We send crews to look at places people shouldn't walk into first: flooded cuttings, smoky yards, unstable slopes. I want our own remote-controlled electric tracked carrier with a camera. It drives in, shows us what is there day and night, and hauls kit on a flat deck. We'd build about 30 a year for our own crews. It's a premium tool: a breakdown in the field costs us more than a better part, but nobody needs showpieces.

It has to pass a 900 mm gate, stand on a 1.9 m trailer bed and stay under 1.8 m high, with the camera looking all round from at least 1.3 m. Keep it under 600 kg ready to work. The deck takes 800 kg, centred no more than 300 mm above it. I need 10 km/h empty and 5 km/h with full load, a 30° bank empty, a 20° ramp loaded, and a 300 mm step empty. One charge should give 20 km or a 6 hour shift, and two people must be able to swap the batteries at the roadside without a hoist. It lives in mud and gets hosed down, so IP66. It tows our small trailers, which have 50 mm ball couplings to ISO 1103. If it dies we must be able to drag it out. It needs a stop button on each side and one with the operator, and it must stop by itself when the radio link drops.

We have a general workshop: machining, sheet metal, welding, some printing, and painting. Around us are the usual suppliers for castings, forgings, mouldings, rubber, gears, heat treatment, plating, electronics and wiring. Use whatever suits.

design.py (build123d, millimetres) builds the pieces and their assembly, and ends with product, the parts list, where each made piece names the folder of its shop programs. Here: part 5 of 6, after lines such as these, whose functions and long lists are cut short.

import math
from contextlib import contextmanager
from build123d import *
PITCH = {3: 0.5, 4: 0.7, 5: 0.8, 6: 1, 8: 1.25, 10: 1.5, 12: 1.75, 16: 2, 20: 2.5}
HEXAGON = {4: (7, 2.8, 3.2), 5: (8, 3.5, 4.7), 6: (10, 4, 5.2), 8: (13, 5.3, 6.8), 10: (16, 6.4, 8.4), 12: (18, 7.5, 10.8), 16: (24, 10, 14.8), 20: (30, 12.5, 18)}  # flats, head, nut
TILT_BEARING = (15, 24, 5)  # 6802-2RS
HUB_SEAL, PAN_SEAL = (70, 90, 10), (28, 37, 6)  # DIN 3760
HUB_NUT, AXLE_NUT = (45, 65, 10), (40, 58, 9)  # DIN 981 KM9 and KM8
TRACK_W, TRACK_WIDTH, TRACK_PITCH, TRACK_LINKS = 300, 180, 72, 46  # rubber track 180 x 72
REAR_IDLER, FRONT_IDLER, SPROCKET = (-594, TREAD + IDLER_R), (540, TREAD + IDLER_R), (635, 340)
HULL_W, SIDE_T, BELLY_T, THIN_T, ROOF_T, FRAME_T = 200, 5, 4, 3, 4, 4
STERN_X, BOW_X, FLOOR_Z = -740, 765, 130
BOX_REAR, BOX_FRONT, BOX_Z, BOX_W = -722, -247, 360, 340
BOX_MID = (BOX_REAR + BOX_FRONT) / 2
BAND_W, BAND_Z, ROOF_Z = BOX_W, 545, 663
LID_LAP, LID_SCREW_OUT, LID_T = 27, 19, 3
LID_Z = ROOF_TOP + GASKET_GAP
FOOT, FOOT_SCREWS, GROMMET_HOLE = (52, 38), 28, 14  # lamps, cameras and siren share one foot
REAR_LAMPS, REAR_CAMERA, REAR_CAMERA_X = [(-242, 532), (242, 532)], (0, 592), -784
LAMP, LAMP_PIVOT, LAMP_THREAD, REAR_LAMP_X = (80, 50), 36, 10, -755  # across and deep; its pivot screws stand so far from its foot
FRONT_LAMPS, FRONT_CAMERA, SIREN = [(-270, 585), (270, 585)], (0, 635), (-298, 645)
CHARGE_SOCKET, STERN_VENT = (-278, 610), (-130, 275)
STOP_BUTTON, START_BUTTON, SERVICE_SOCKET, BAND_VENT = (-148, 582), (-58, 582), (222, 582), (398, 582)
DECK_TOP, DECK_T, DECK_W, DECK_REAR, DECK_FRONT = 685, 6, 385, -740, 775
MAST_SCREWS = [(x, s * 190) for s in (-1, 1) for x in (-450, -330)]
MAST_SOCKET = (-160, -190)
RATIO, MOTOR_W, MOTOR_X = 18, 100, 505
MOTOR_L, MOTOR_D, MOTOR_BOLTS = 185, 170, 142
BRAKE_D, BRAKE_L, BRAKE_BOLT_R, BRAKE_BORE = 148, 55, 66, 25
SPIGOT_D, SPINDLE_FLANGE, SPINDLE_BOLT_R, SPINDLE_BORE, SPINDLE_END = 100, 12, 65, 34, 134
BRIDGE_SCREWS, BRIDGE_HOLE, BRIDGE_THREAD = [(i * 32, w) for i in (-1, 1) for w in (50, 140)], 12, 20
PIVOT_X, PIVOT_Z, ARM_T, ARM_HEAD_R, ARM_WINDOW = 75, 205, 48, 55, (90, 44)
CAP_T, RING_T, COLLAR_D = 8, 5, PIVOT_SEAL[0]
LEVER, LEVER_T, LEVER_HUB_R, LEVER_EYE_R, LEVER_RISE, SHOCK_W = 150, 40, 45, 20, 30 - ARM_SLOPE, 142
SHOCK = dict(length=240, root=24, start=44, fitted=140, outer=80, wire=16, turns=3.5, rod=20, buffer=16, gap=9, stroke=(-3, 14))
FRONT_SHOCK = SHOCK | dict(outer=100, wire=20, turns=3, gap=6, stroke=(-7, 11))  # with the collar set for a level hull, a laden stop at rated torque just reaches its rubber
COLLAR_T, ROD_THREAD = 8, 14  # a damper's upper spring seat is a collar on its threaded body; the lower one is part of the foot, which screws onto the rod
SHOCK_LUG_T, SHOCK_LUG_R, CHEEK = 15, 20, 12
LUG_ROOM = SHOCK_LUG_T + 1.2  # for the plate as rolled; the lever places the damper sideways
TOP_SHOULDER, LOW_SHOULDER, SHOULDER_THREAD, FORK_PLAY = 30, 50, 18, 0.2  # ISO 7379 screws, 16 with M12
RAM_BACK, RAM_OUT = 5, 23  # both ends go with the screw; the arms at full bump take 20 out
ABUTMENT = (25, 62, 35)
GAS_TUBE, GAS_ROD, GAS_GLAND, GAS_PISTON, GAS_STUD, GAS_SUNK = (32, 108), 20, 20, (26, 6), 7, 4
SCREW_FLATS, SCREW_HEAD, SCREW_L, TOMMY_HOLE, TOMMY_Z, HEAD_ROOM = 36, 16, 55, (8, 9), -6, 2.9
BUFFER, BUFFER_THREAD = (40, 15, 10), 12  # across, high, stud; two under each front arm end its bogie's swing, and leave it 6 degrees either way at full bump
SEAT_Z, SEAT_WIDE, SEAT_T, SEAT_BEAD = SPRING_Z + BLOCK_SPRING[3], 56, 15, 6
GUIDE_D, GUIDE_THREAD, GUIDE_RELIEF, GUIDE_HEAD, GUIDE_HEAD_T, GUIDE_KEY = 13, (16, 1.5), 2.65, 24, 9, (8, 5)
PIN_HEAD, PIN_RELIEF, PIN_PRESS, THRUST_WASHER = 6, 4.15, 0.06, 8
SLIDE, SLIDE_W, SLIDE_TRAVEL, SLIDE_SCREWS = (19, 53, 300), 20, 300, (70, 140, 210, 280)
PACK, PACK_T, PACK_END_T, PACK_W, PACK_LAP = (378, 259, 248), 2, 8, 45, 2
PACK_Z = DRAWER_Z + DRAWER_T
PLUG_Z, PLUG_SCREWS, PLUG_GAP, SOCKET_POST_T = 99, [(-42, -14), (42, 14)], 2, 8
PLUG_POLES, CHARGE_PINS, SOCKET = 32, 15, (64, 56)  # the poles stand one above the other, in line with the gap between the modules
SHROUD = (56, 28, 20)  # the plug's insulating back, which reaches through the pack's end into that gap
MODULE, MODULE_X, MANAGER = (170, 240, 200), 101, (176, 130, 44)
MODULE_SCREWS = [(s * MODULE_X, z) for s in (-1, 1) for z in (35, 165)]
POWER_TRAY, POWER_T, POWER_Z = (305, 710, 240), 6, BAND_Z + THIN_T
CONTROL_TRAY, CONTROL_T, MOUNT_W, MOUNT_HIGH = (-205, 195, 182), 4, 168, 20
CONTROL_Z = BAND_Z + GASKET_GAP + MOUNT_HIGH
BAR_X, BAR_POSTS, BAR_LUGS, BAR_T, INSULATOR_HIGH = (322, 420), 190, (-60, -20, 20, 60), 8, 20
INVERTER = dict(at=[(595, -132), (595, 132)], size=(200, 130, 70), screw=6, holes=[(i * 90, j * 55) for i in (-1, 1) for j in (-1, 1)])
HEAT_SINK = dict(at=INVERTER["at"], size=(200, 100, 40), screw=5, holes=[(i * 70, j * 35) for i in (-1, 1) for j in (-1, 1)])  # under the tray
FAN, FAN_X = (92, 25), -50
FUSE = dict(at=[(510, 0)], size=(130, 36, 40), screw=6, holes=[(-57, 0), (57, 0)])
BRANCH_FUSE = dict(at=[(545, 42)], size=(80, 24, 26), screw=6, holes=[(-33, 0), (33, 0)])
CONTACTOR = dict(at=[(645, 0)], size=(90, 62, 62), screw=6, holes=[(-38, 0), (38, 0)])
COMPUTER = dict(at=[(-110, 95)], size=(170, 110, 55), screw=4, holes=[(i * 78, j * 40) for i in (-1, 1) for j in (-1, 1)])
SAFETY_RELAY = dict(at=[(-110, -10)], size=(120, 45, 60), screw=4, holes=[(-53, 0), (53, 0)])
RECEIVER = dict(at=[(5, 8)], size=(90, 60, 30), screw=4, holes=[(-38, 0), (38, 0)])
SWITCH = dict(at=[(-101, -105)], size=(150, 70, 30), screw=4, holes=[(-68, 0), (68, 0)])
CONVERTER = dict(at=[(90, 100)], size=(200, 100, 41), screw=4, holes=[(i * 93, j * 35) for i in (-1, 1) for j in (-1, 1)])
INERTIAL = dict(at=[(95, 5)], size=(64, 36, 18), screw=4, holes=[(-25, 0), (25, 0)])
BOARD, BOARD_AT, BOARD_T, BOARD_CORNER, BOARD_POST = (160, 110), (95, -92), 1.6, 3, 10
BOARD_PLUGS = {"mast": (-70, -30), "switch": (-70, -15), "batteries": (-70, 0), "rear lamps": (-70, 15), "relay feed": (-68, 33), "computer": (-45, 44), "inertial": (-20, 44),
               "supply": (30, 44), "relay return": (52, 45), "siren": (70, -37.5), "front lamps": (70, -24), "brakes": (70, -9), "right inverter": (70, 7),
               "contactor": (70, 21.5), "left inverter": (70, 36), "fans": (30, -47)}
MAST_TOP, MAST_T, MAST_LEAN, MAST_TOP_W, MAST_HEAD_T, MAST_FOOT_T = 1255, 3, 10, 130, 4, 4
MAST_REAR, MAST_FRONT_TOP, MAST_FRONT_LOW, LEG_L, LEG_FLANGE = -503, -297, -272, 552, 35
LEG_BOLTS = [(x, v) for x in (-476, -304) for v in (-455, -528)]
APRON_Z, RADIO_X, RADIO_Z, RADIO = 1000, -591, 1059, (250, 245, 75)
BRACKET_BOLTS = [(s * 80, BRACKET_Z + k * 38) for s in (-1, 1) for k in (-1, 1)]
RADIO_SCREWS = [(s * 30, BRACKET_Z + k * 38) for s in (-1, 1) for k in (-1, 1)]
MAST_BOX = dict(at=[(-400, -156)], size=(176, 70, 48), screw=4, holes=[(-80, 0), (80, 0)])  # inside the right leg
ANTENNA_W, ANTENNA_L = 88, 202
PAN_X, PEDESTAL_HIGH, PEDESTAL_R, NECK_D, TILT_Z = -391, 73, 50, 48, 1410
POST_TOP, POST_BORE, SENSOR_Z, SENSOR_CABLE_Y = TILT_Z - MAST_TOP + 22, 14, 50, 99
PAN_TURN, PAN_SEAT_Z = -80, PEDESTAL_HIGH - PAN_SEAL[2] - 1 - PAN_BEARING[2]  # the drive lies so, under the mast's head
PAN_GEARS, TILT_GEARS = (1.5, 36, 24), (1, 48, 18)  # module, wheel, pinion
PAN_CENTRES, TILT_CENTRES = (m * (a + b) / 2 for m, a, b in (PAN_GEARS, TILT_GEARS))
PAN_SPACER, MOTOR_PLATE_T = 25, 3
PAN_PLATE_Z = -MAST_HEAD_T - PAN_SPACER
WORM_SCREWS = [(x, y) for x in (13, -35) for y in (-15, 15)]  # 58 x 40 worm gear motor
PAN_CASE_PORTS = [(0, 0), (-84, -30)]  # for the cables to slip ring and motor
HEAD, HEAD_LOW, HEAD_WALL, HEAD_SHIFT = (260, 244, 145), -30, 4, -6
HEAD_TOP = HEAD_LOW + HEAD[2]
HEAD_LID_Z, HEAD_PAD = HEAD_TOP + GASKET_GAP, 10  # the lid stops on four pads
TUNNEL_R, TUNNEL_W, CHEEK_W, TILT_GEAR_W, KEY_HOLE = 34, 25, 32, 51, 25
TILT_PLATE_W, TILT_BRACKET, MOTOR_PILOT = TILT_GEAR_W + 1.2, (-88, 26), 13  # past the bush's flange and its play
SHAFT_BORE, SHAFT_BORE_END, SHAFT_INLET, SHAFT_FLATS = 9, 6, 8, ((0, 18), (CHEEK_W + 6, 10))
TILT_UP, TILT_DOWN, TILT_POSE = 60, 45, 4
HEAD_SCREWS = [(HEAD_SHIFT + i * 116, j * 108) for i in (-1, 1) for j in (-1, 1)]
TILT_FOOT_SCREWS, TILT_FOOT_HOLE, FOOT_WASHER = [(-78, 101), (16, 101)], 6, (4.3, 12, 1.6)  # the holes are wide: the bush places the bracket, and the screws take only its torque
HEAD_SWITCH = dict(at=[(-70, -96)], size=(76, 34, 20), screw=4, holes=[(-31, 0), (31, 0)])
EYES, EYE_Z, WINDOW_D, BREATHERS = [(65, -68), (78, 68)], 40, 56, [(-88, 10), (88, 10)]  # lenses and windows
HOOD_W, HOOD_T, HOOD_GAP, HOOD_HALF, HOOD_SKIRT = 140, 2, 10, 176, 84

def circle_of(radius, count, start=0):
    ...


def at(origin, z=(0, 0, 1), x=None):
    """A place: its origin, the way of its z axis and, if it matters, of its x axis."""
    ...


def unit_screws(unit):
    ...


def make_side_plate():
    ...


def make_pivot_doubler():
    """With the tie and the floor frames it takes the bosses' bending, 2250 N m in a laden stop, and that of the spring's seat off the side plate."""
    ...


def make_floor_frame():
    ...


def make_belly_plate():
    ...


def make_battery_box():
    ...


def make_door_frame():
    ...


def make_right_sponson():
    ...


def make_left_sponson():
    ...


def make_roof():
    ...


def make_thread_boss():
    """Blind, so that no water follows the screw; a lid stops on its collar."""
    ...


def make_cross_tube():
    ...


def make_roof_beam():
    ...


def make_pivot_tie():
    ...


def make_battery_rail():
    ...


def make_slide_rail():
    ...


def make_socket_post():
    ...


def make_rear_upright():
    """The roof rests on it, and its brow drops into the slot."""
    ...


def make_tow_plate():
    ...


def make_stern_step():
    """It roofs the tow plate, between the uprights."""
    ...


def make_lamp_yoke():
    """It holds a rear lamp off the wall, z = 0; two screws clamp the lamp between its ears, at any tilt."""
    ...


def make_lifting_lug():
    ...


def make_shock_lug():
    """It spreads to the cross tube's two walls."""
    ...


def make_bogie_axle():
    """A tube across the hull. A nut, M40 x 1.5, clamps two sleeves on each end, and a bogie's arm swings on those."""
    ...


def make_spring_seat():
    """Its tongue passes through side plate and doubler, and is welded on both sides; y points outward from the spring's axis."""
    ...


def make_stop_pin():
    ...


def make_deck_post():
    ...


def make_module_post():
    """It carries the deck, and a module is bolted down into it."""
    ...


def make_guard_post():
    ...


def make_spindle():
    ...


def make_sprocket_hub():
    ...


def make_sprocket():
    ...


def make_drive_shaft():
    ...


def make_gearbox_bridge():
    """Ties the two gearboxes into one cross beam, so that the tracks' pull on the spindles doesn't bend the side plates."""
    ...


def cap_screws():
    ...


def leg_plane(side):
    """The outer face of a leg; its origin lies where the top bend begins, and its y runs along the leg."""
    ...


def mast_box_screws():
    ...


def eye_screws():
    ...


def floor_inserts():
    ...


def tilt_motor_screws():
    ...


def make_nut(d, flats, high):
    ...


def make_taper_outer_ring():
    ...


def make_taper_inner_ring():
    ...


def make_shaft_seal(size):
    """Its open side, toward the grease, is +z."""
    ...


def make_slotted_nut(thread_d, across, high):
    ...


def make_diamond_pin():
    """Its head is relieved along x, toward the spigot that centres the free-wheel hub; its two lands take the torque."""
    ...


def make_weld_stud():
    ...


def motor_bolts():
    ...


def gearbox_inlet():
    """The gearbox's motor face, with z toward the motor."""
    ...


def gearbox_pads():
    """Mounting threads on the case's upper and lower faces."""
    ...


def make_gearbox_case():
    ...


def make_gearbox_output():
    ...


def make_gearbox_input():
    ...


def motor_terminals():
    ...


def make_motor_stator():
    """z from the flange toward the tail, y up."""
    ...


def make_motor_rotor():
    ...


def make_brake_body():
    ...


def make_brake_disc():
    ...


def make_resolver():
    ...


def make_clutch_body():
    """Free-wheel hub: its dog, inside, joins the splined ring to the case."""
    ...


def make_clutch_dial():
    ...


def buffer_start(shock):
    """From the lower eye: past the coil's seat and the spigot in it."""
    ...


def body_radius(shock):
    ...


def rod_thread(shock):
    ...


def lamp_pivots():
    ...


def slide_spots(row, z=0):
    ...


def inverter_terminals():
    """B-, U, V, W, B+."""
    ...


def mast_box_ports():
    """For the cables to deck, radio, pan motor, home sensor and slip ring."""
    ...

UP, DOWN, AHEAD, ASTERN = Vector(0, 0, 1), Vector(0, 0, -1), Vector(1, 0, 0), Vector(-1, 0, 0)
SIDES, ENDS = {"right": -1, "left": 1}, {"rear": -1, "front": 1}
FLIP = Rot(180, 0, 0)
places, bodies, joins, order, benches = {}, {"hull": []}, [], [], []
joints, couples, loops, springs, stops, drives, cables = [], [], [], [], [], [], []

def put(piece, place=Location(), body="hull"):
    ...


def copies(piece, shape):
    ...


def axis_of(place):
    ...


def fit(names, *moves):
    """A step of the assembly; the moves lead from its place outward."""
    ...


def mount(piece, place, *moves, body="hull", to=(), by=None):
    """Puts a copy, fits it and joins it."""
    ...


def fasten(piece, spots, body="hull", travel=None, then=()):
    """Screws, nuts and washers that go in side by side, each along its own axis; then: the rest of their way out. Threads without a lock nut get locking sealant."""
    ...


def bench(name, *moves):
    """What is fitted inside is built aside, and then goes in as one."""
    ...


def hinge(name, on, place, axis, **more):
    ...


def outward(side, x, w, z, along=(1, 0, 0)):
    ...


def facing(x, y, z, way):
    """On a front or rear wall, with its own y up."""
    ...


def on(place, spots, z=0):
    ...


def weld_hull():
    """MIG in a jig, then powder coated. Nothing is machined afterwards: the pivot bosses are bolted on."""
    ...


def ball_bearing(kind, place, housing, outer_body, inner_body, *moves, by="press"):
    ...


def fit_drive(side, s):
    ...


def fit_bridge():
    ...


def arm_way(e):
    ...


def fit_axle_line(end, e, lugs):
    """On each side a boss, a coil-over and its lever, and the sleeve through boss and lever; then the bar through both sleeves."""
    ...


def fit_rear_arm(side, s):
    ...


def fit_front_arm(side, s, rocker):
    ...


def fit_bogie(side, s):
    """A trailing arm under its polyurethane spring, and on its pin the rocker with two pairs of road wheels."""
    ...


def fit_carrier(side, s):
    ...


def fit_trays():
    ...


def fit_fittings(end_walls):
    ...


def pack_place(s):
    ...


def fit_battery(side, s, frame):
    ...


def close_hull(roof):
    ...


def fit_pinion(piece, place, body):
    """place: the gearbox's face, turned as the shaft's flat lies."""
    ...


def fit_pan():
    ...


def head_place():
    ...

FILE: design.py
def fit_tilt():
    axis, head, left = Pos(PAN_X, 0, TILT_Z), head_place(), Vector(0, 1)
    lift, floor = axis_of(head), HEAD_LOW + HEAD_WALL
    with bench("camera housing", UP * 80):
        housing = mount("Camera housing", head, body="tilt")
        front = mount("Camera front", head, Plane(head).x_dir * 20, body="tilt", to=housing, by="glue")
        for spots, z, half in ((HEAD_SCREWS[:2], HEAD_LID_Z, housing), (HEAD_SCREWS[2:], HEAD_LID_Z, front), (floor_inserts(), floor + 6, housing)):
            joins.extend([insert, half, "press"] for insert in fasten("Insert M4x8", on(head, spots, z), "tilt"))  # knurled, and melted in
        for s in (-1, 1):
            ball_bearing("Tilt bearing", head * at((0, s * (CHEEK_W - TILT_BEARING[2]), 0), (0, s, 0)), housing, "tilt", "pan", left * s * 10, lift * 150, by="glue")
        for _, y in EYES:
            place = head * at((HEAD_SHIFT + HEAD[0] / 2 - 2, y, EYE_Z), (1, 0, 0))
            mount("Window", place, axis_of(place) * 10, body="tilt", to=front, by="glue")
        for y, z in BREATHERS:
            place = head * at((HEAD_SHIFT - HEAD[0] / 2, y, z), (-1, 0, 0))
            mount("Breather", place, axis_of(place) * 10, body="tilt", to=housing, by="press")
    mount("Tilt shaft", axis * at((0, 0, 0), left, (-1, 0, 0)), left * -(2 * CHEEK_W + 14), lift * 150, body="pan")
    fasten("Set screw M16x16", [axis * Pos(0, 0, TILT_BEARING[0] / 2 - 1.01 + 16)], "pan", 150)
    mount("Tunnel plug", head * Pos(0, 0, TUNNEL_R + 6), lift * 100, body="tilt", to=housing, by="press")
    wheel = mount("Tilt gear", axis * at((0, TILT_GEAR_W, 0), -left), left * 16, lift * 150, body="pan")
    fasten("Set screw M5x8", [axis * Pos(0, SHAFT_FLATS[1][0], TILT_BEARING[0] / 2 - 1.01 + 8)], "pan")
    ratio = TILT_GEARS[1] / TILT_GEARS[2]
    motor = head * at((0, TILT_PLATE_W + MOTOR_PLATE_T, TILT_CENTRES), -left)
    turned = motor * Rot(0, 0, 270 + 180 / TILT_GEARS[2] - TILT_POSE * ratio)
    with bench("tilt drive", left * 8, lift * 150):
        bracket = mount("Tilt bracket", head, body="tilt")
        mount("Tilt bush", head * at((0, TILT_PLATE_W, 0), -left), left * -15, body="tilt", to=bracket, by="press")
        case, shaft = fit([put("Tilt motor", motor, "tilt"), put("Tilt motor shaft", turned, "tilt motor")], left * 30)
        fasten("Countersunk screw M4x8", [head * spot for spot in tilt_motor_screws()], "tilt")
        pinion = fit_pinion("Tilt pinion", turned, "tilt motor")
    mount("Head switch", head * Pos(*HEAD_SWITCH["at"][0], floor + 6), lift * 150, body="tilt")
    fasten("Thick washer", on(head, TILT_FOOT_SCREWS, floor + 6 + MOTOR_PLATE_T), "tilt")
    fasten("Cap screw M4x10", on(head, TILT_FOOT_SCREWS, floor + 6 + MOTOR_PLATE_T + FOOT_WASHER[2]) + on(head, unit_screws(HEAD_SWITCH), floor + 6 + 3), "tilt")
    for piece, (x, y) in zip(("Day camera", "Thermal camera"), EYES):
        mount(piece, head * Pos(x, y, EYE_Z - 30), lift * 120, body="tilt")
    fasten("Cap screw M4x25", [spot * FLIP for spot in on(head, eye_screws(), HEAD_LOW + 20)], "tilt", 50)
    mount("Camera gasket", head * Pos(0, 0, HEAD_TOP), lift * 20, body="tilt", to=[housing, front], by="glue")
    mount("Camera lid", head * Pos(0, 0, HEAD_LID_Z), lift * 20, body="tilt")
    fasten("Hood spacer", on(head, HEAD_SCREWS, HEAD_LID_Z + LID_T), "tilt")
    hood = HEAD_LID_Z + LID_T + HOOD_GAP + HOOD_T
    mount("Sunshade", head * Pos(0, 0, hood), lift * 100, body="tilt")
    fasten("Button screw M4x20", on(head, HEAD_SCREWS, hood), "tilt")
    # The whole range holds straight ahead. Where the pan brings the head over the home sensor or an antenna, the controller keeps the tilt within 30 either way
    hinge("tilt", "pan", axis, -left, range=[TILT_POSE - TILT_DOWN, TILT_POSE + TILT_UP])
    hinge("tilt motor", "tilt", motor, -left)
    couples.append({"follows": "tilt motor", "drive": "tilt", "ratio": ratio, "between": [pinion, wheel]})
    drives.append({"joint": "tilt", "by": [case, shaft], "rated": 8.5, "peak": 12, "speed": 22})  # 3.5 N m and 10 rpm through 18:48; the worm holds


def mast_box():
    return Location(leg_plane(-1)) * Pos(*MAST_BOX["at"][0], -MAST_T) * FLIP * Rot(0, 0, 90)


def fit_mast():
    middle = (LEG_BOLTS[0][0] + LEG_BOLTS[-1][0]) / 2
    with bench("mast", UP * 60):
        head = mount("Mast head", Location())
        for side, s in SIDES.items():  # TIG
            mount(f"{side.capitalize()} leg", Location(leg_plane(s)), DOWN * 40, to=head, by="weld")
        for s in SIDES.values():
            mount("Mast foot", Pos(middle, 0) * Rot(0, 0, 90 - 90 * s), Vector(0, 80 * s))
            bolts = [Location(leg_plane(s)) * Pos(x, -s * v) for x, v in LEG_BOLTS]
            fasten("Button screw M8x20", [bolt * Pos(0, 0, MAST_FOOT_T) for bolt in bolts])
            fasten("Lock nut M8", [bolt * FLIP * Pos(0, 0, MAST_T) for bolt in bolts], travel=60)
        fit_pan()
        outside = Location(leg_plane(-1))
        mount("Grommet", Pos(PAN_X, SENSOR_CABLE_Y, MAST_TOP), UP * 20, to=head, by="press")
        with bench("mast box", Plane(mast_box()).x_dir * 120, axis_of(mast_box()) * 50, AHEAD * 200):
            mount("Mast box", mast_box())
            for port in mast_box_ports():
                fasten("Cable gland", [mast_box() * port])
        fasten("Button screw M4x12", on(outside, mast_box_screws()))
        fasten("Lock nut M4", on(mast_box(), MAST_BOX["holes"], 3), travel=15, then=[AHEAD * 50, axis_of(mast_box()) * 30, AHEAD * 150])
        fit_tilt()
        with bench("radio", ASTERN * 60):
            radio = facing(RADIO_X, 0, RADIO_Z, -1)
            mount("Radio", radio)
            mount("Radio bracket", Location(), AHEAD * 30)
            fasten("Cap screw M6x12", [facing(RADIO_X + MAST_T, y, z, 1) for y, z in RADIO_SCREWS])
            for k in (-1, 1):
                for x in (-ANTENNA_W, ANTENNA_W):
                    place = radio * at((x, k * RADIO[1] / 2, RADIO[2] / 2), (0, k, 0))
                    joins.append([*fit([put("Antenna plug", place), put("Antenna", place)], UP * k * 30), "glue"])
        fasten("Cap screw M6x16", [facing(MAST_REAR, y, z, 1) for y, z in BRACKET_BOLTS])
        fasten("Lock nut M6", [facing(MAST_REAR - MAST_HEAD_T - MAST_T, y, z, -1) for y, z in BRACKET_BOLTS], travel=15)
    for s in SIDES.values():
        fasten("Cap screw M8x20", on(Location(), [(x, y) for x, y in MAST_SCREWS if y * s > 0], DECK_TOP + MAST_FOOT_T), then=[Vector(0, -60 * s), AHEAD * 300])
    mount("Mast plug", Pos(*MAST_SOCKET, LID_Z + LID_T), UP * 30)

def lay_out():
    lugs, frames, roof, end_walls = weld_hull()
    for side, s in SIDES.items():
        fit_drive(side, s)
    fit_bridge()
    for end, e in ENDS.items():
        fit_axle_line(end, e, lugs)
    for side, s in SIDES.items():
        rocker = fit_bogie(side, s)
        fit_rear_arm(side, s)
        fit_front_arm(side, s, rocker)
        for end, e in ENDS.items():
            cap = outward(s, e * PIVOT_X, TRACK_W + ARM_T / 2, PIVOT_Z, arm_way(e))
            fasten("Bar cap", [cap], f"{end} arms")
            fasten("Cap screw M6x20", on(cap, cap_screws(), CAP_T), f"{end} arms")
        fit_carrier(side, s)
        order.append({"put": [put("Track", at((0, s * TRACK_W, 0), (0, -1, 0)))], "in_place": "wound"})
    fit_fittings(end_walls)
    fit_trays()
    for side, s in SIDES.items():
        fit_battery(side, s, frames[s])
    close_hull(roof)
    fit_mast()
    lay_cables()


# ================================================================ wiring
# The harness is tied to cross tubes and trays every 200 mm; its ties, crimp lugs and plugs are not drawn
RED, DARK, ORANGE, GREY, NETWORK = "red rubber", "black rubber", "orange rubber", "grey rubber", "#2f7fd8 rubber"
SHELF, LOW_LANE, HIGH_LANE = POWER_Z + 3, 612, 651  # heights at which cables run


def cable(d, finish, *corners, body="hull", place=Location(), turns_after=None):
    """Runs straight from corner to corner and bends at up to four diameters; turns_after: (corner, body) where it crosses a joint."""
    points = [(place * Pos(*corner)).position for corner in corners]
    ways = [(b - a).normalized() for a, b in zip(points, points[1:])]
    room = [(b - a).length / (1 if k in (0, len(ways) - 1) else 2) - 0.2 for k, (a, b) in enumerate(zip(points, points[1:]))]
    marks = [(0, points[0], ways[0])]
    for k, (before, after) in enumerate(zip(ways, ways[1:]), 1):
        reach = min(4 * d * math.tan(math.radians(before.get_angle(after)) / 2), room[k - 1], room[k])
        marks += [(k, points[k] - before * reach, before), (k, points[k] + after * reach, after)]
    marks.append((len(ways), points[-1], ways[-1]))
    last, moving = turns_after or (len(points), None)
    cables.append({"d": d, "finish": finish, "through": [[moving if k > last else body, list(point), list(way)] for k, point, way in marks]})


def from_board(plug, lane, across=0):
    """The first two corners of a cable that rises from a plug of the controller board."""
    x, y = BOARD_AT[0] + BOARD_PLUGS[plug][0] + across, BOARD_AT[1] + BOARD_PLUGS[plug][1]
    return (x, y, CONTROL_Z + CONTROL_T + BOARD_POST + BOARD_T), (x, y, lane)


def lay_power():
    """Silicone cable for 180 C: 120 mm2 where both drives' current runs, 50 mm2 to each pack and inverter, 35 mm2 on the phases."""
    tray, (minus, plus), socket = POWER_Z + POWER_T, BAR_X, BOX_MID + SOCKET[0] / 2
    bar, fuse, contactor = tray + INSULATOR_HIGH + BAR_T + HEXAGON[8][1] + 6.2, tray + FUSE["size"][2] + 16, tray + CONTACTOR["size"][2] + 18
    fuse_in, fuse_out = (FUSE["at"][0][0] + k * 31 for k in (-1, 1))
    for s, (x, y) in zip(SIDES.values(), INVERTER["at"]):
        cable(12, DARK, (socket, 21.5 * s, 489), (360, 20 * s, 489), (360, 20 * s, bar), (minus, 20 * s, bar))
        cable(12, RED, (socket, 21.5 * s, 471), (385, 20 * s, 471), (385, 6.5 * s, fuse), (fuse_in, 6.5 * s, fuse))
        posts = [(x + u, y + v, tray + z + 6) for u, v, z in inverter_terminals()]
        inner, outer = posts[::s][0], posts[::s][-1]
        near, far = ((plus, RED), (minus, DARK))[::-s]
        cable(12, near[1], (near[0], 60 * s, bar), (near[0] + 25, 60 * s, bar), (near[0] + 85, inner[1], inner[2]), inner)
        cable(12, far[1], (far[0], 60 * s, bar), (far[0], 85 * s, bar + 4), (far[0], outer[1], bar + 4), (outer[0] - 25, outer[1], outer[2]), outer)
        for (_, v, z), post in zip(motor_terminals(), posts[1:4]):
            lug = (MOTOR_X - z, post[1] - y + s * MOTOR_W)
            cable(10, ORANGE, (*post[:2], post[2] - 1), (465, post[1], post[2] - 1), (465, post[1], 545), (*lug, 480), (*lug, SPROCKET[1] + v))
    x, thick = CONTACTOR["at"][0][0], 3.5
    cable(19, RED, (fuse_out, 0, fuse + thick), (fuse_out + 20, 0, fuse + thick), (x - 30, 14, contactor + thick), (x, 14, contactor + thick))
    cable(19, RED, (x, -14, contactor + thick), (x - 45, -14, contactor + thick), (fuse_out, -42, contactor + thick), (470, -42, bar + thick), (plus, -20, bar + thick))
    x, y = CONVERTER["at"][0]
    cable(4, DARK, (x + 86, y - 10, 588), (240, y - 10, 588), (290, 60, bar - 5), (minus - 7, 60, bar - 5))
    (u, v), branch = BRANCH_FUSE["at"][0], tray + BRANCH_FUSE["size"][2]
    cable(4, RED, (fuse_out, 5, fuse - 8), (u + 14, v, fuse - 8), (u + 14, v, branch))
    cable(4, RED, (x + 86, y + 10, 588), (215, y + 10, 588), (215, 72, 525), (480, 72, 525), (480, 72, fuse - 8), (u - 14, v, fuse - 8), (u - 14, v, branch))
    for finish, k in ((RED, -3.6), (DARK, 3.6)):  # 4 mm2
        start = from_board("supply", 635, k)
        cable(4.5, finish, *start, (start[0][0], y - 45, 635), (start[0][0], y - 45, CONTROL_Z + CONTROL_T + CONVERTER["size"][2]))
    y, z = CHARGE_SOCKET
    x, level = BOX_MID - SOCKET[0] / 2, PACK_Z + PLUG_Z
    for finish, k in ((RED, -1), (DARK, 1)):  # charge pair, 6 mm2, to the right pack's socket and on to the left one's
        cable(5.5, finish, (BOX_REAR + 13, y + 11, z + 4 * k), (BOX_REAR + 13, -27, z + 4 * k), (BOX_REAR + 90 + 3 * k, -27, z + 4 * k), (BOX_REAR + 130 + 3 * k, -27, level - 12 + 4 * k), (x, -27, level - 12 + 4 * k))
        cable(5.5, finish, (x, -19, level + 4 * k), (-603, -19, level + 4 * k), (-603, 22, level + 4 * k), (x, 22, level + 4 * k))
    cable(5, GREY, (x, -19, level + 14), (-603, -19, level + 14), (-603, 22, level + 14), (x, 22, level + 14))  # wake pair and CAN
    for side, s in SIDES.items():
        pack, top, back = dict(body=f"{side} battery", place=pack_place(s)), PACK_T + MODULE[2], SHROUD[2]
        cable(12, ORANGE, (-150, 232, top), (-150, 232, top + 37), (150, 232, top + 37), (150, 232, top), **pack)
        for finish, k in ((RED, -1), (DARK, 1)):  # from each module to the manager; from its underside down the gap to the plug
            pole, pin = PLUG_Z + k * PLUG_POLES / 2, k * CHARGE_PINS / 2
            cable(12, finish, (150 * k, 112, top), (150 * k, 112, top + 37), (73 * k, 112, top + 37), **pack)
            cable(5, GREY, (120 * k, 188, top), (120 * k, 188, top + 24), (73 * k, 188, top + 24), **pack)  # cell taps and thermistors
            cable(12, finish, (0, 120 - 23 * k, top), (0, 120 - 23 * k, pole), (0, back, pole), **pack)
            cable(5.5, finish, (pin, 120, top), (pin, 120, PLUG_Z), (pin, back, PLUG_Z), **pack)  # charge pair
        cable(5, GREY, (0, 120, top), (0, 120, PLUG_Z), (0, back, PLUG_Z), **pack)  # wake pair and CAN


def lay_controls():
    """Each of these is one sheath with all the cores that its unit needs."""
    tray, bow, stern = CONTROL_Z + CONTROL_T, BOW_X + 5, BOX_REAR - 5
    for (side, s), (x, y) in zip(SIDES.items(), INVERTER["at"]):
        plug, start = POWER_Z + POWER_T + INVERTER["size"][2] + 6, from_board(f"{side} inverter", LOW_LANE)
        cable(5, GREY, *start, (280, start[0][1], LOW_LANE), (340, start[0][1], HIGH_LANE), (540, y - 12 * s, HIGH_LANE), (x + 58, y - 12 * s, HIGH_LANE), (x + 58, y - 12 * s, plug))
        tail = (MOTOR_X - MOTOR_L - BRAKE_L - 11, s * MOTOR_W)
        cable(5, GREY, (*tail, SPROCKET[1] + 24), (*tail, 440), (tail[0] + 60, 178 * s, 440), (722, 178 * s, 440), (722, y + 12 * s, plug - 3), (x + 70, y + 12 * s, plug - 3))
        lane, x = LOW_LANE - 12 * (s > 0), MOTOR_X - MOTOR_L - BRAKE_L + 20
        start = from_board("brakes", lane, 3 * s)
        cable(5, DARK, *start, (210, start[0][1], lane), (x, s * MOTOR_W, lane), (x, s * MOTOR_W, SPROCKET[1] + BRAKE_D / 2))
    (x, y), z = HEAT_SINK["at"][1], POWER_Z - HEAT_SINK["size"][2] - FAN[1] / 2
    x, y = x + FAN_X, y - FAN[0] / 2
    cable(3, DARK, *from_board("fans", LOW_LANE + 6), (277, -61, LOW_LANE + 6), (277, -61, z), (x, -68, z), (x, -y, z))
    cable(3, DARK, (x + 12, -y, z), (x + 12, y, z))
    x, z, start = CONTACTOR["at"][0][0] + 20, POWER_Z + POWER_T + CONTACTOR["size"][2], from_board("contactor", LOW_LANE)
    cable(5, DARK, *start, (280, start[0][1], LOW_LANE), (340, start[0][1], HIGH_LANE), (x, -55, HIGH_LANE), (x, 0, HIGH_LANE), (x, 0, z))
    relay, receiver = (unit["at"][0][0] + k * (unit["size"][0] / 2 - 14) for unit, k in ((SAFETY_RELAY, 1), (RECEIVER, -1)))  # the two ends that face each other
    cable(4, "yellow rubber", (relay, 5, LOW_LANE), (-30, 5, LOW_LANE), (10, 35, LOW_LANE), (280, 35, LOW_LANE), (340, 45, 640), (560, 45, 640), (x, 50, HIGH_LANE), (x, 10, HIGH_LANE),
          (x, 10, z))  # the contactor's mirror contact
    cable(5, "yellow rubber", (receiver, -8, tray + 20), (relay, -8, tray + 20))
    cable(6, "yellow rubber", *from_board("relay return", 622), (115, -14, 622), (relay, -14, 622))
    for plug, x, (y, z) in (("siren", 210, SIREN), ("front lamps", 225, (FRONT_LAMPS[0][0] - 2.1, FRONT_LAMPS[0][1]))):
        start = from_board(plug, LOW_LANE)
        cable(4, DARK, *start, (x, start[0][1], LOW_LANE), (x, -200, LOW_LANE), (x + 20, y, SHELF), (620, y, SHELF), (710, y, z), (bow, y, z))
    y, z = FRONT_LAMPS[1][0] - 2.1, FRONT_LAMPS[1][1]
    cable(4, DARK, (bow, -y, z), (742, -y, z), (742, y, z), (bow, y, z))
    for k, (y, z) in zip((1, -1), REAR_LAMPS):  # two leads from one plug, each through its gland to the lamp's back
        x, lane, start = BOX_REAR + 26, LOW_LANE - 2.1 * k, from_board("rear lamps", LOW_LANE - 2.1 * k, -2.1 * k)
        cable(4, DARK, *start, (-10, start[0][1], lane), (-40, -46, lane), (BOX_FRONT + 70, -46, lane), (BOX_FRONT + 35, -9, lane), (x, -9, lane), (x, y, z), (REAR_LAMP_X - 5, y, z))
    start = from_board("batteries", LOW_LANE)
    cable(5, GREY, *start, (-15, start[0][1], LOW_LANE), (-45, -56, LOW_LANE), (BOX_FRONT + 63, -56, LOW_LANE), (BOX_FRONT + 28, -19, LOW_LANE), (BOX_MID + 17, -19, LOW_LANE),
          (BOX_MID + 17, -19, PACK_Z + PLUG_Z + SOCKET[1] / 2))
    for plug, unit, lane, (u, v) in (("relay feed", SAFETY_RELAY, HIGH_LANE, (35, 0)), ("computer", COMPUTER, HIGH_LANE, (55, -50)), ("switch", SWITCH, 625, (40, 0)), ("inertial", INERTIAL, LOW_LANE, (0, 0))):
        x, y = unit["at"][0]
        cable(5, GREY, *from_board(plug, lane), (x + u, y + v, lane), (x + u, y + v, tray + unit["size"][2]))
    x, y = SAFETY_RELAY["at"][0]
    for s, u, (button, z) in ((-1, -30, STOP_BUTTON), (1, -30, STOP_BUTTON), (-1, 10, START_BUTTON)):
        top = (x + u, y + 15 * s)
        cable(5, "yellow rubber", (*top, tray + SAFETY_RELAY["size"][2]), (*top, HIGH_LANE), (x + u, 225 * s, HIGH_LANE), (button, (BAND_W - 86) * s, z), (button, (BAND_W - 47) * s, z))
    x, z = START_BUTTON[0] + 5, START_BUTTON[1] - 12  # the start button's second contact wakes the packs
    cable(4, DARK, (x, 47 - BAND_W, z), (x, 71 - BAND_W, z), (BOX_FRONT + 20, 71 - BAND_W, z), (BOX_FRONT + 20, -27, LOW_LANE), (BOX_MID + 2, -27, LOW_LANE),
          (BOX_MID + 2, -27, PACK_Z + PLUG_Z + SOCKET[1] / 2))
    (x, y), lid = MAST_SOCKET, LID_Z + LID_T - 13
    cable(5, GREY, *from_board("mast", 632), (-60, y, 632), (x + 4, y, 632), (x + 4, y, lid))
    port_z, computer = tray + SWITCH["size"][2] / 2, (COMPUTER["at"][0][0] + 9, tray + COMPUTER["size"][2] / 2)
    runs = ([(-165, port_z), (-200, -165, port_z), (-200, -45, port_z), (-200, 15, 608), (-590, 15, 608), (-670, *REAR_CAMERA), (stern, *REAR_CAMERA)],
            [(y, port_z), (x - 4, y, port_z), (x - 4, y, lid)],
            [(-205, port_z), (-110, -205, SHELF + 1), (computer[0], 205, SHELF + 1), (computer[0], 205, computer[1]), (computer[0], 142, computer[1])],
            [(-250, port_z), (0, -250, SHELF), (680, -250, SHELF), (735, -200, FRONT_CAMERA[1]), (735, *FRONT_CAMERA), (bow, *FRONT_CAMERA)],
            [(-215, port_z), (90, -215, port_z), (SERVICE_SOCKET[0], 46 - BAND_W, SERVICE_SOCKET[1]), (SERVICE_SOCKET[0], 13 - BAND_W, SERVICE_SOCKET[1])],
            [(-165, port_z), (RECEIVER["at"][0][0], -165, port_z), (RECEIVER["at"][0][0], RECEIVER["at"][0][1] - 22, port_z)])
    for k, (first, *rest) in enumerate(runs):
        x = SWITCH["at"][0][0] + 18 * (k - 2.5)
        cable(5, NETWORK, (x, SWITCH["at"][0][1] - 27, port_z), (x, *first), *rest)


def lay_mast():
    gland = lambda k, straight: [tuple((mast_box() * mast_box_ports()[k] * Pos(0, 0, z)).position) for z in (-9, straight)]
    cable(7, "light grey rubber", (*MAST_SOCKET, LID_Z + LID_T + 29), (*MAST_SOCKET, 725), (-262, -152, 790), (-318, -140, 860), *gland(0, 48)[::-1])
    radio = (RADIO_X - RADIO[2] / 2, -30)
    cable(6, NETWORK, *gland(1, 46), (-475, -110, 880), (*radio, 895), (*radio, RADIO_Z - RADIO[1] / 2))
    plate = MAST_TOP + PAN_PLATE_Z - MOTOR_PLATE_T
    (x, y), start, motor = PAN_CASE_PORTS[1], gland(2, 40), plate - 16.5
    encoder = Vector(PAN_CENTRES - 14, -98).rotate(Axis.Z, PAN_TURN)
    cable(4, DARK, *start, (PAN_X + x, y, start[1][2] - 8), (PAN_X + x, y, motor), (PAN_X + encoder.X, encoder.Y, motor))
    sensor, start = MAST_TOP + SENSOR_Z, gland(3, 30)
    cable(3.5, DARK, *start, (PAN_X, SENSOR_CABLE_Y, start[1][2]), (PAN_X, SENSOR_CABLE_Y, sensor), (PAN_X, NECK_D / 2 + 63, sensor))
    start = gland(4, 30)
    cable(5, GREY, *start, (PAN_X, 0, start[1][2]), (PAN_X, 0, plate - 34))
    head = lambda *corner: tuple((head_place() * Pos(*corner)).position)
    (day_x, day_y), (heat_x, heat_y), (x, y), top = *EYES, *HEAD_SWITCH["at"], HEAD_LOW + HEAD_WALL + 6 + HEAD_SWITCH["size"][2]
    loops_in_head = {1.6: [(1.6, -66, 0), (-26, -66, 0), (x + 15, y, top + 24), (x + 15, y, top)], -1.6: [(-1.6, -58, 0), (-98, -58, 8), (-98, -58, TILT_CENTRES), (-98, TILT_PLATE_W + 5.5, TILT_CENTRES)]}
    for u, corners in loops_in_head.items():  # from the slip ring through post and tilt shaft, with a slack loop for the tilt
        cable(3, GREY, (PAN_X + u, 1.8, plate + 12), (PAN_X + u, 1.8, TILT_Z + 2.4), (PAN_X + u, -38, TILT_Z + 2.4), *[head(*c) for c in corners], body="pan", turns_after=(2, "tilt"))
    cable(4, GREY, (x, y, top), (x, y, EYE_Z), (-45, day_y, EYE_Z), (day_x - 80, day_y, EYE_Z), body="tilt", place=head_place())
    cable(4, GREY, (x - 15, y, top), (x - 15, y, 95), (heat_x, heat_y, 95), (heat_x, heat_y, EYE_Z + 30), body="tilt", place=head_place())


def lay_cables():
    lay_power()
    lay_controls()
    lay_mast()


# ================================================================ the list of pieces
STEEL, BLACK, BLUE, WHITE = "mild steel S235", "black paint", "#3f78dc paint", "white paint"
MADE = {
    (STEEL, BLUE): ["Side plate"],
    (STEEL, BLACK): ["Belly plate", "Battery box", "Door frame", "Right sponson", "Left sponson", "Roof", "Roof beam", "Pivot tie", "Battery rail", "Slide rail", "Socket post", "Rear upright",
                     "Stern step", "Lamp yoke", "Floor frame", "Lifting lug", "Thread boss", "Deck post", "Module post", "Guard post", "Right guard", "Left guard"],
    (STEEL, "zinc steel"): ["Bar cap", "Lever ring", "Abutment", "Bearing spacer", "Carrier spacer", "Gearbox bridge", "Pan plate", "Tilt bracket", "Wiper plate"],
    ("structural steel S355", BLACK): ["Pivot doubler", "Tow plate", "Cross tube", "Shock lug", "Bogie axle"],
    ("structural steel S355", BLUE): ["Spring seat", "Stop pin"],
    ("steel C45", "zinc steel"): ["Sprocket hub", "Tension screw"],
    ("alloy steel 42CrMo4", "zinc steel"): ["Axle", "Idler axle", "Carrier axle"],
    ("alloy steel 42CrMo4", "black zinc steel"): ["Bogie pin", "Bogie sleeve", "Thrust washer", "Spring guide"],
    ("alloy steel 42CrMo4", "blackened steel"): ["Spindle", "Drive shaft", "Torsion bar", "Pivot sleeve", "Pan gear", "Pan pinion", "Tilt gear", "Tilt pinion"],
    ("wear steel 450 HB", "grey paint"): ["Sprocket"],
    ("stainless steel 303", "stainless steel"): ["Tilt shaft"],
    ("stainless steel 420", "ground steel"): ["Axle sleeve"],
    ("spring steel", "red paint"): ["Rear spring", "Front spring"],
    ("aluminium 7075-T6", "#b5ae9f anodised aluminium"): ["Rear arm", "Front arm"],
    ("aluminium 6061-T6", "#b5ae9f anodised aluminium"): ["Arm cover", "Service cover"],
    ("aluminium 6061-T6", "aluminium"): ["Idler wheel", "Road wheel", "Carrier housing", "Carrier roller", "Track spacer", "Power tray", "Control tray"],
    ("aluminium 7075-T6", "#2c2d30 anodised aluminium"): ["Pivot boss", "Lever", "Ram", "Right bogie arm", "Left bogie arm", "Bogie"],
    ("acetal (POM)", "black plastic"): ["Ram liner", "Bogie skid", "Arm skid", "Drawer peg"],
    ("aluminium 6061-T6", BLUE): ["Deck"],
    ("aluminium 6061-T6", WHITE): ["Pedestal", "Pan post"],
    ("aluminium 5052-H32", BLUE): ["Door"],
    ("aluminium 6063-T6", "aluminium"): ["Door rib"],
    ("aluminium 5052-H32", BLACK): ["Front lid", "Rear lid"],
    ("aluminium 5052-H32", "#2c2d30 paint"): ["Right leg", "Left leg", "Mast head", "Mast foot", "Radio bracket"],
    ("aluminium 5052-H32", WHITE): ["Camera lid", "Sunshade"],
    ("aluminium 5052-H32", "aluminium"): ["Battery shell", "Plug end", "Handle end", "Battery lid", "Module shim", "Battery drawer"],
    ("PA12", WHITE): ["Camera housing", "Camera front"],
    ("PA12", "#2c2d30 paint"): ["Pan case"],
    ("copper", "tin"): ["Bus bar"],
    ("rubber NR", "black rubber"): ["Idler tyre", "Road tyre"],
    ("rubber EPDM", "black rubber"): ["Foot gasket", "Ram wiper"],
    ("foam", "black rubber"): ["Lid gasket", "Door gasket", "Camera gasket", "Pan gasket"],
    ("FR4", "green"): ["Controller board"],
}
STANDARDS = {"Cap screw": "ISO4762", "Button screw": "ISO7380", "Countersunk screw": "ISO10642", "Set screw": "ISO4026", "Bolt": "ISO4017", "Nut": "ISO4032", "Sealing washer": "NYLON",
             "Lock nut": "ISO10511", "Washer": "ISO7089", "Insert": "INSERT"}


def thread(d, start, end, male=False, pitch=None):
    return {"male": male, "d": d, "pitch": pitch or PITCH[d], "from": list(start), "to": list(end)}


def threads_at(spots, d, depth, pitch=None):
    """Tapped holes that go down from these places."""
    return [thread(d, spot.position, spot.position - axis_of(spot) * depth, pitch=pitch) for spot in spots]


def bought(name, **parts):
    """A unit as sold; each of its parts is (material, finish, grams, threads)."""
    return {piece.replace("_", " "): {"bought": name, "material": material, "finish": finish, "grams": grams, **({"threads": more[0]} if more else {})}
            for piece, (material, finish, grams, *more) in parts.items()}


def damper(piece, shock, ends, rating, grams, upper, lower):
    """A coil-over without its coil; upper and lower: the threads in its two ends."""
    d, seat, top, anodised = 2 * body_radius(shock), shock["start"], buffer_start(shock), "black anodised aluminium"
    parts = {"body": ("steel", anodised, [*upper, thread(d, (0, 0, shock["root"] + 6), (0, 0, seat + 20), True, 1.5)]),
             "collar": ("aluminium", anodised, [thread(d, (0, 0, seat - COLLAR_T), (0, 0, seat), pitch=1.5)]),
             "rod": ("steel", "chrome", [thread(rod_thread(shock), (0, 0, top - ROD_THREAD + 2), (0, 0, top), True)]),
             "foot": ("steel", "zinc steel", [*lower, thread(rod_thread(shock), (0, 0, top), (0, 0, top - ROD_THREAD))]), "rubber": ("rubber", "yellow rubber")}
    stroke = shock["stroke"][1] - shock["stroke"][0]
    return bought(f"hydraulic damper for a {shock['outer']} coil with locking preload collar, screw-on foot and bump rubber, {ends} {shock['length']} apart, stroke {stroke}, {rating} kN",
                  **{f"{piece}_{part}": (material, finish, mass, *threads) for (part, (material, finish, *threads)), mass in zip(parts.items(), grams)})

def list_pieces():
    here, below, metal, plastic = Location(), FLIP, "aluminium", "black plastic"
    races, lined = ("bearing steel 100Cr6", "ground steel"), ("steel with PTFE lining", "tin-plated steel")
    foot = threads_at(on(below, [(-FOOT_SCREWS / 2, 0), (FOOT_SCREWS / 2, 0)]), 5, 11)
    panel, vent = [thread(22, (0, 0, -13), (0, 0, 0), True, 1.5)], [thread(12, (0, 0, -10), (0, 0, 0), True, 1.5)]
    stud = lambda high, length: [thread(6, (0, 0, 0), (0, 0, -length), True), thread(6, (0, 0, high), (0, 0, high - 9))]
    cheek = lambda eye: [thread(12, (0, eye / 2 + FORK_PLAY, 0), (0, eye / 2 + FORK_PLAY + CHEEK, 0))]
    eye, rod_end = threads_at(on(below, [(-20, 0), (20, 0)]), 4, 8), GAS_TUBE[1] + RAM_BACK + GAS_SUNK
    pieces = {piece: {"folder": piece.lower().replace(" ", "_"), "material": material, "finish": finish} for (material, finish), names in MADE.items() for piece in names}
    pieces |= {piece: {"bought": f"{STANDARDS[kind]} {size}"} for piece in places for kind, _, size in [piece.rpartition(" ")] if kind in STANDARDS}
    pieces |= {f"{kind} bearing {ring} ring": {"bought": f"BEARING {size}"} for kind, size in (("Pan", 6805), ("Tilt", 6802)) for ring in ("inner", "outer")}
    pieces |= {"Bar pad": {"bought": "FOOT 16x3"}}
    pieces["Tension screw"]["threads"] = [thread(16, (0, 0, PIN_RELIEF), (0, 0, SCREW_L), True)]
    pieces["Abutment"]["threads"] = [thread(16, (-ABUTMENT[0] / 2, 0, 0), (ABUTMENT[0] / 2, 0, 0))]
    pieces["Spring guide"]["threads"] = [thread(GUIDE_THREAD[0], (0, 0, -SEAT_T), (0, 0, -GUIDE_RELIEF), True, GUIDE_THREAD[1])]
    pieces["Spring seat"]["threads"] = [thread(GUIDE_THREAD[0], (0, 0, 0), (0, 0, SEAT_T), pitch=GUIDE_THREAD[1])]
    for unit in (
        bought(f"rubber track {TRACK_WIDTH} x {TRACK_PITCH} x {TRACK_LINKS} with steel cores and cords", Track=("rubber", "#4a4b4d rubber", 32000)),
        bought("bevel-planetary gearbox 18:1, 750 N m, hollow output with spline JIS D 2001 30 x 22 x 1.25", Gearbox_output=("steel", "steel", 1900), Gearbox_input=("steel", "steel", 950),
               Gearbox_case=("cast iron", "grey paint", 14000, threads_at(on(here, circle_of(SPINDLE_BOLT_R, 6), -SIDE_T), 10, 22) + threads_at(on(gearbox_inlet(), motor_bolts()), 10, 16)
                             + threads_at(gearbox_pads(), 10, BRIDGE_THREAD))),
        bought("brushless motor 48 V, 18 N m rated, 42 N m and 8.9 kW peak, up to 4100 rpm, with temperature sensor", Motor_rotor=("steel", "steel", 6000),
               Motor_stator=(metal, "dark grey paint", 12000, threads_at(on(here, circle_of(BRAKE_BOLT_R, 3, 90), MOTOR_L), 6, 18))),
        bought("spring-applied brake, run in and set to 20 N m, 24 V 40 W, bore 25, 148 x 55", Brake_body=("steel", "zinc steel", 3785, threads_at(on(here, [(0, -33), (0, 33)], BRAKE_L), 4, 10)),
               Brake_disc=("steel", "black", 415)),
        bought("resolver size 21 in its cap, hollow shaft 12", Resolver=(metal, "black anodised aluminium", 180)),
        bought("taper roller bearing 30209, 45 x 85 x 20.75", Taper_bearing_cup=("bearing steel 100Cr6", "ground steel", 158), Taper_bearing_cone=("bearing steel 100Cr6", "ground steel", 322)),
        bought("rotary shaft seal 70 x 90 x 10, type AS, nbr", Hub_seal=("rubber", "black rubber", 55)),
        bought("self-locking slotted nut KM9, M45 x 1.5", Hub_nut=("steel", "steel", 120, [thread(45, (0, 0, 0), (0, 0, HUB_NUT[2]), pitch=1.5)])),
        bought("self-locking slotted nut KM8, M40 x 1.5", Axle_nut=("steel", "zinc steel", 85, [thread(40, (0, 0, 0), (0, 0, AXLE_NUT[2]), pitch=1.5)])),
        bought("diamond locating pin 6 x 20, shank m6", Hub_dowel=("steel", "ground steel", 4)),
        bought("manual free-wheel hub with spline JIS D 2001 30 x 22 x 1.25, six bolts and two dowels, with detent",
               **{"Free-wheel_hub": ("steel", "chrome", 1500), "Release_dial": ("zinc", "red paint", 120)}),
        bought("sealed double-row ball bearing 3004-2RS, 20 x 42 x 16", Wheel_bearing_outer_ring=(*races, 62), Wheel_bearing_inner_ring=(*races, 32)),
        bought("sealed double-row taper roller hub bearing 25 x 52 x 37", Idler_bearing_outer_ring=(*races, 230), Idler_bearing_inner_ring=(*races, 110)),
        bought("bore circlip DIN 472 52 x 2, groove 55 x 2.15", Bore_circlip=("spring steel", "blackened steel", 8)),
        bought("polyurethane bump stop 40 x 15, 90 Shore A, with M8 stud", Bogie_buffer=("TPU", "black rubber", 45, [thread(8, (0, 0, -BUFFER[2]), (0, 0, 0), True)])),
        bought("flanged composite bush 55 x 60 x 30, flange 70", Pivot_bush=(*lined, 122)),
        bought("flanged composite bush 45 x 50 x 16, flange 58", Arm_bush=(*lined, 56)),
        bought("flanged composite bush 25 x 28 x 16.5, flange 35", Bogie_bush=(*lined, 19)),
        bought("flanged polymer bush 18 x 20 x 6, flange 26", Tilt_bush=("acetal (POM)", "grey plastic", 1)),
        bought("thick washer DIN 7349 M4", Thick_washer=("steel", "zinc steel", 1.2)),
        bought("wrapped composite bush 16 x 18 x 20", Lever_bush=(*lined, 8)),
        bought("wrapped composite bush 16 x 18 x 15", Lug_bush=(*lined, 6)),
        damper("Damper", SHOCK, "clevis ends", 35, (900, 75, 260, 560, 22), cheek(LUG_ROOM), cheek(LEVER_T)),
        damper("Front_damper", FRONT_SHOCK, "clevis ends", 45, (1300, 115, 260, 680, 36), cheek(LUG_ROOM), cheek(LEVER_T)),
        bought("polyurethane compression spring ISO 10069-1, 40 x 13.5, free length 100, 90 Shore A, 250 N/mm", Bogie_spring=("TPU", "black rubber", 135)),
        *[bought(f"ground shoulder screw ISO 7379 16 x {length} with M12 x 18, class 12.9", **{f"Shoulder_screw_16x{length}": ("steel", "blackened steel", grams,
                 [thread(12, (0, 0, -length - SHOULDER_THREAD), (0, 0, -length), True)])}) for length, grams in ((TOP_SHOULDER, 98), (LOW_SHOULDER, 130))],
        bought("compact nitrogen gas spring for dies, 32 x 140, stroke 32, 6500 N rising to 10500 N, with an M6 stud at each end",
               Gas_spring_tube=("steel", "blackened steel", 360, [thread(6, (0, 0, -GAS_STUD), (0, 0, 0), True)]),
               Gas_spring_rod=("steel", "chrome", 150, [thread(6, (0, 0, rod_end), (0, 0, rod_end + GAS_STUD), True)])),
        bought("V-ring seal VA-70, nbr", Pivot_seal=("rubber", "black rubber", 9)),
        bought("V-ring seal VA-60, nbr", Arm_seal=("rubber", "black rubber", 6)),
        bought("V-ring seal VA-38, nbr", Bogie_seal=("rubber", "black rubber", 3)),
        bought("rotary shaft seal 28 x 37 x 6, type AS, nbr", Pan_seal=("rubber", "black rubber", 5)),
        bought("hexagon weld nut DIN 929 M5", Weld_nut=(STEEL, "steel", 2, [thread(5, (0, 0, 0), (0, 0, 4))])),
        bought("weld stud M6 x 16", Weld_stud=(STEEL, "steel", 4, [thread(6, (0, 0, 1), (0, 0, 16), True)])),
        bought("rubber mount 25 x 20, stud and thread M6", Rubber_mount=("rubber", "black rubber", 25, stud(MOUNT_HIGH, 8))),
        bought("stand-off insulator 22 x 20, M6, 1 kV", Insulator=("bakelite", "red plastic", 22, stud(INSULATOR_HIGH, 6))),
        bought("hexagon standoff M3 x 10, male-female", Board_post=("brass", "nickel", 2, [thread(3, (0, 0, 0), (0, 0, -CONTROL_T), True), thread(3, (0, 0, BOARD_POST), (0, 0, BOARD_POST - 7))])),
        bought("brushless motor inverter 48 V, 200 A DC and 450 A phase peak, CAN, resolver input, run input, two-channel safe torque off", Inverter=(metal, metal, 2600)),
        bought("finned heat sink 200 x 100 x 40 with fan 92 mm, 24 V 5 W", Fan=("PBT-GF30 V0", plastic, 110),
               Heat_sink=(metal, "black anodised aluminium", 900, threads_at(on(below, HEAT_SINK["holes"]), 5, 8))),
        bought("fuse holder with 400 A 80 V bolt-in fuse", Fuse_holder=("PBT-GF30 V0", plastic, 220)),
        bought("covered fuse holder with 15 A 80 V fuse", Branch_fuse=("PBT-GF30 V0", plastic, 40)),
        bought("sealed contactor 500 A, 24 V coil, with mirror contact and precharge relay", Contactor=("PBT-GF30 V0", plastic, 480)),
        bought("fanless computer 24 V 25 W with logger", Computer=(metal, "dark grey paint", 1100)),
        bought("two-channel safety relay 24 V with feedback loop, two instant and two delayed contacts, 6 A, DC-13 4 A", Safety_relay=("PC V0", "yellow plastic", 300)),
        bought("remote emergency stop receiver, PL d, 3 W PoE, two contacts, paired with the operator's console", Stop_receiver=(metal, "yellow paint", 250)),
        bought("PoE Ethernet switch 24 V, 6 ports", Network_switch=(metal, "blue paint", 320)),
        bought("isolated DC converter 48 V to 24 V, 500 W, limited to 21 A", Converter=(metal, metal, 1000)),
        bought("inertial sensor 24 V 1 W, CAN", Inertial_sensor=(metal, "orange paint", 60)),
        bought("lithium-ion module 25.6 V 58 Ah with thermistors", Cell_module=(metal, "blue plastic", 12700, threads_at(on(here, [(k * (MODULE_X - 80), 18) for k in (-1, 1)], MODULE[2]), 5, 12)
               + threads_at([at((0, k * MODULE[1] / 2, z - PACK_T), (0, k, 0)) for x, z in MODULE_SCREWS if x > 0 for k in (-1, 1)], 8, 16))),
        bought("battery management and protection unit 48 V 250 A with fuse, contactor, CAN, and a charge input with its own 40 A fuse and switch", Battery_manager=(metal, "black anodised aluminium", 1200)),
        bought("blind-mate battery plug 250 A with 50 A charge pins, signal pins and back shroud", Battery_plug=("PBT-GF30 V0", "grey plastic", 170)),
        bought("blind-mate battery socket 250 A with 50 A charge pins and signal pins, contacts floating 3 mm", Battery_socket=("PBT-GF30 V0", "grey plastic", 190)),
        bought("bridge handle 120", Battery_handle=("PA6-GF30", plastic, 70)),
        bought("flat strap handle 140, steel-cored, 50 kg", Lid_grip=("TPE", plastic, 35)),
        bought("webbing strap 25 mm with cam buckle, 250 daN", Battery_strap=("fabric", "black fabric", 70)),
        bought("heavy-duty telescopic ball slide 53 x 19 x 300, 100 kg a pair, locks in and out", Outer_slide=("steel", "zinc steel", 690),
               Inner_slide=("steel", "zinc steel", 300, threads_at(slide_spots(SLIDE_SCREWS, SLIDE[0]), 4, 12))),
        bought("surface hinge 50 x 100, offset 7, M5", Hinge_fixed_leaf=("zinc", BLACK, 95), Hinge_moving_leaf=("zinc", BLACK, 105)),
        bought("quarter-turn compression wing latch M19 with detent, IP66", Latch_barrel=("zinc", BLACK, 25, [thread(19, (0, 0, 0), (0, 0, -11), True, 1)]), Latch_wing=("zinc", "#6b5a48 paint", 22),
               Latch_nut=("steel", "zinc steel", 4, [thread(19, (0, 0, 0), (0, 0, 3), pitch=1)]), Latch_cam=("steel", "zinc steel", 16)),
        bought("sealed emergency stop IP66 for a 22.5 hole, latching mushroom, 2 NC", Stop_button=("PA6", plastic, 14, panel), Stop_mushroom=("PA6", "red plastic", 14), Stop_contacts=("PA6", "grey plastic", 28)),
        bought("lit push button 22 mm, 24 V, 2 NO", Start_button=("zinc", "chrome", 30, panel), Start_cap=("PC", "#d8f0e0 plastic", 3), Start_contacts=("PA6", "grey plastic", 28)),
        bought("sealed Ethernet service socket M22 with cap", Service_socket=("brass", "nickel", 45, panel)),
        bought("sealed charge socket M22, 58 V 30 A, with cap", Charge_socket=("PA6", "#4c8a4c plastic", 55, panel), Charge_cap=("TPE", plastic, 25)),
        bought("sealed circular connector M22, 12 poles, keyed", Mast_socket=("brass", "nickel", 45, panel), Mast_plug=("brass", "black chrome", 70)),
        bought("lock nut M22 x 1.5", Panel_nut=("brass", "nickel", 8, [thread(22, (0, 0, 0), (0, 0, 6), pitch=1.5)])),
        bought("lock nut M12 x 1.5", Vent_nut=("brass", "nickel", 5, [thread(12, (0, 0, 0), (0, 0, 5), pitch=1.5)])),
        bought("membrane pressure vent M12 x 1.5, stainless", Pressure_vent=("stainless steel 304", "stainless steel", 18, vent)),
        bought("membrane pressure vent M12 x 1.5, brass", Stern_vent=("brass", "brass", 20, vent)),
        bought("LED work lamp 24 V 16 W, four lenses, IP67", Lamp=(metal, BLACK, 380, foot + threads_at(lamp_pivots(), 6, LAMP_THREAD)), Lamp_lens=("PC", "#e8e8f0 plastic", 20)),
        bought("day and night rear camera 4 W PoE, IP67", Rear_camera=(metal, "grey paint", 450, foot)),
        bought("day and night driving camera 6 W PoE, IP67", Front_camera=(metal, BLACK, 600, foot)),
        bought("siren 24 V 12 W, IP67", Siren=("ASA", plastic, 300, foot)),
        bought("flange tow ball 50 mm, ISO 1103", Tow_ball=("forged steel", "grey paint", 2300)),
        bought("tow ball cap 50 mm", Ball_cap=("PVC", "#d8d830 plastic", 60)),
        bought("mesh radio 20 W PoE, four N sockets, IP67", Radio=(metal, "#dcdcdc paint", 2400, threads_at([Pos(x, z - RADIO_Z) * FLIP for x, z in RADIO_SCREWS], 6, 12)
               + [thread(16, (x, k * RADIO[1] / 2, RADIO[2] / 2), (x, k * (RADIO[1] / 2 + 14), RADIO[2] / 2), True, 1.058) for x in (-ANTENNA_W, ANTENNA_W) for k in (-1, 1)])),
        bought("sealed pan-tilt controller 24 V, two 3 A motor bridges, with 3-port PoE switch", Mast_box=("PC", "white plastic", 380, threads_at(mast_box_ports(), 12, 9, 1.5))),
        bought("dome-top cable gland M12 x 1.5, IP68", Cable_gland=("PA6", "grey plastic", 4, [thread(12, (0, 0, -8), (0, 0, 0), True, 1.5)])),
        bought("flanged rubber grommet for a 14 mm hole, 14 x 10", Grommet=("rubber", "black rubber", 1)),
        bought("flanged rubber grommet for a 70 mm hole, 70 x 62", Port_grommet=("rubber", "black rubber", 8)),
        bought("rod antenna 5 dBi, N plug", Antenna_plug=("brass", "nickel", 35, [thread(16, (0, 0, 2), (0, 0, 14), pitch=1.058)]), Antenna=("glass fibre", "white plastic", 50)),
        bought("worm gear motor 24 V 10 rpm, 3.5 N m, 58 x 40, with Hall encoder", Worm_motor=("zinc", "zinc", 400, threads_at(on(here, WORM_SCREWS), 4, 6)), Worm_motor_shaft=("steel", "steel", 19)),
        bought("worm gear motor 24 V 10 rpm, 3.5 N m, 58 x 40, with absolute angle sensor on its shaft", Tilt_motor=("zinc", "zinc", 410, threads_at(on(here, WORM_SCREWS), 4, 6)),
               Tilt_motor_shaft=("steel", "steel", 19)),
        bought("capsule slip ring 22 mm, 18 ways, 2 A, Ethernet", Slip_ring=("ABS", plastic, 30), Slip_ring_rotor=("ABS", plastic, 6)),
        bought("silicone sleeve 10 x 14 x 8", Rotor_sleeve=("silicone", "red rubber", 1)),
        bought("miniature Ethernet switch 24 V, 3 ports, with power outlets", Head_switch=("PC", plastic, 45)),
        bought("inductive home sensor M8 x 1, 24 V, range 2 mm on all metals, with plug", Home_sensor=("PA6", plastic, 30, [thread(8, (0, 0, -11.5), (0, 0, 6), True, 1)])),
        bought("zoom network camera block 24 V 6 W", Day_camera=(metal, "black anodised aluminium", 380, eye)),
        bought("thermal network camera core 24 V 4 W", Thermal_camera=(metal, "black anodised aluminium", 260, eye)),
        bought("window 56 x 2, zinc sulphide, clear to light and heat", Window=("glass", "dark grey glass", 20)),
        bought("membrane breather plug 12 mm", Breather=("TPE", "#40302c plastic", 2)),
        bought("blind plug 25 mm", Tunnel_plug=("TPE", plastic, 3)),
        bought("aluminium spacer 10 x 6.4 x 25", Pan_spacer=(metal, metal, 3)),
        bought("aluminium spacer 8 x 4.3 x 10", Hood_spacer=(metal, metal, 1)),
    ):
        pieces |= unit
    pieces["Lock nut M20"]["finish"] = "black zinc steel"
    pieces["Bore circlip"]["flexible"] = True
    return pieces


if __name__ == "__main__":
    lay_out()
    assembly = Compound(children=[
        *copies("Belly plate", make_belly_plate()),  # Belly plate
        *copies("Side plate", make_side_plate()),  # Side plate
        *copies("Pivot doubler", make_pivot_doubler()),  # Pivot doubler
        *copies("Floor frame", make_floor_frame()),  # Floor frame
        *copies("Pivot tie", make_pivot_tie()),  # Pivot tie
        *copies("Bogie axle", make_bogie_axle()),  # Bogie axle
        *copies("Spring seat", make_spring_seat()),  # Spring seat
        *copies("Stop pin", make_stop_pin()),  # Stop pin
        *copies("Cross tube", make_cross_tube()),  # Cross tube
        *copies("Shock lug", make_shock_lug()),  # Shock lug
        *copies("Thread boss", make_thread_boss()),  # Thread boss
        *copies("Battery box", make_battery_box()),  # Battery box
        *copies("Socket post", make_socket_post()),  # Socket post
        *copies("Slide rail", make_slide_rail()),  # Slide rail
        *copies("Battery rail", make_battery_rail()),  # Battery rail
        *copies("Right sponson", make_right_sponson()),  # Right sponson
        *copies("Door frame", make_door_frame()),  # Door frame
        *copies("Weld nut", make_nut(5, 10, 4)),  # Weld nut
        *copies("Guard post", make_guard_post()),  # Guard post
        *copies("Left sponson", make_left_sponson()),  # Left sponson
        *copies("Weld stud", make_weld_stud()),  # Weld stud
        *copies("Roof beam", make_roof_beam()),  # Roof beam
        *copies("Roof", make_roof()),  # Roof
        *copies("Deck post", make_deck_post()),  # Deck post
        *copies("Module post", make_module_post()),  # Module post
        *copies("Lifting lug", make_lifting_lug()),  # Lifting lug
        *copies("Rear upright", make_rear_upright()),  # Rear upright
        *copies("Stern step", make_stern_step()),  # Stern step
        *copies("Lamp yoke", make_lamp_yoke()),  # Lamp yoke
        *copies("Tow plate", make_tow_plate()),  # Tow plate
        *copies("Gearbox case", make_gearbox_case()),  # Gearbox case
        *copies("Gearbox output", make_gearbox_output()),  # Gearbox output
        *copies("Gearbox input", make_gearbox_input()),  # Gearbox input
        *copies("Spindle", make_spindle()),  # Spindle
        *copies("Motor stator", make_motor_stator()),  # Motor stator
        *copies("Motor rotor", make_motor_rotor()),  # Motor rotor
        *copies("Brake body", make_brake_body()),  # Brake body
        *copies("Brake disc", make_brake_disc()),  # Brake disc
        *copies("Resolver", make_resolver()),  # Resolver
        *copies("Sprocket hub", make_sprocket_hub()),  # Sprocket hub
        *copies("Taper bearing cup", make_taper_outer_ring()),  # Taper bearing cup
        *copies("Taper bearing cone", make_taper_inner_ring()),  # Taper bearing cone
        *copies("Hub seal", make_shaft_seal(HUB_SEAL)),  # Hub seal
        *copies("Sprocket", make_sprocket()),  # Sprocket
        *copies("Hub nut", make_slotted_nut(*HUB_NUT)),  # Hub nut
        *copies("Drive shaft", make_drive_shaft()),  # Drive shaft
        *copies("Hub dowel", make_diamond_pin()),  # Hub dowel
        *copies("Free-wheel hub", make_clutch_body()),  # Free-wheel hub
        *copies("Release dial", make_clutch_dial()),  # Release dial
        *copies("Gearbox bridge", make_gearbox_bridge()),  # Gearbox bridge
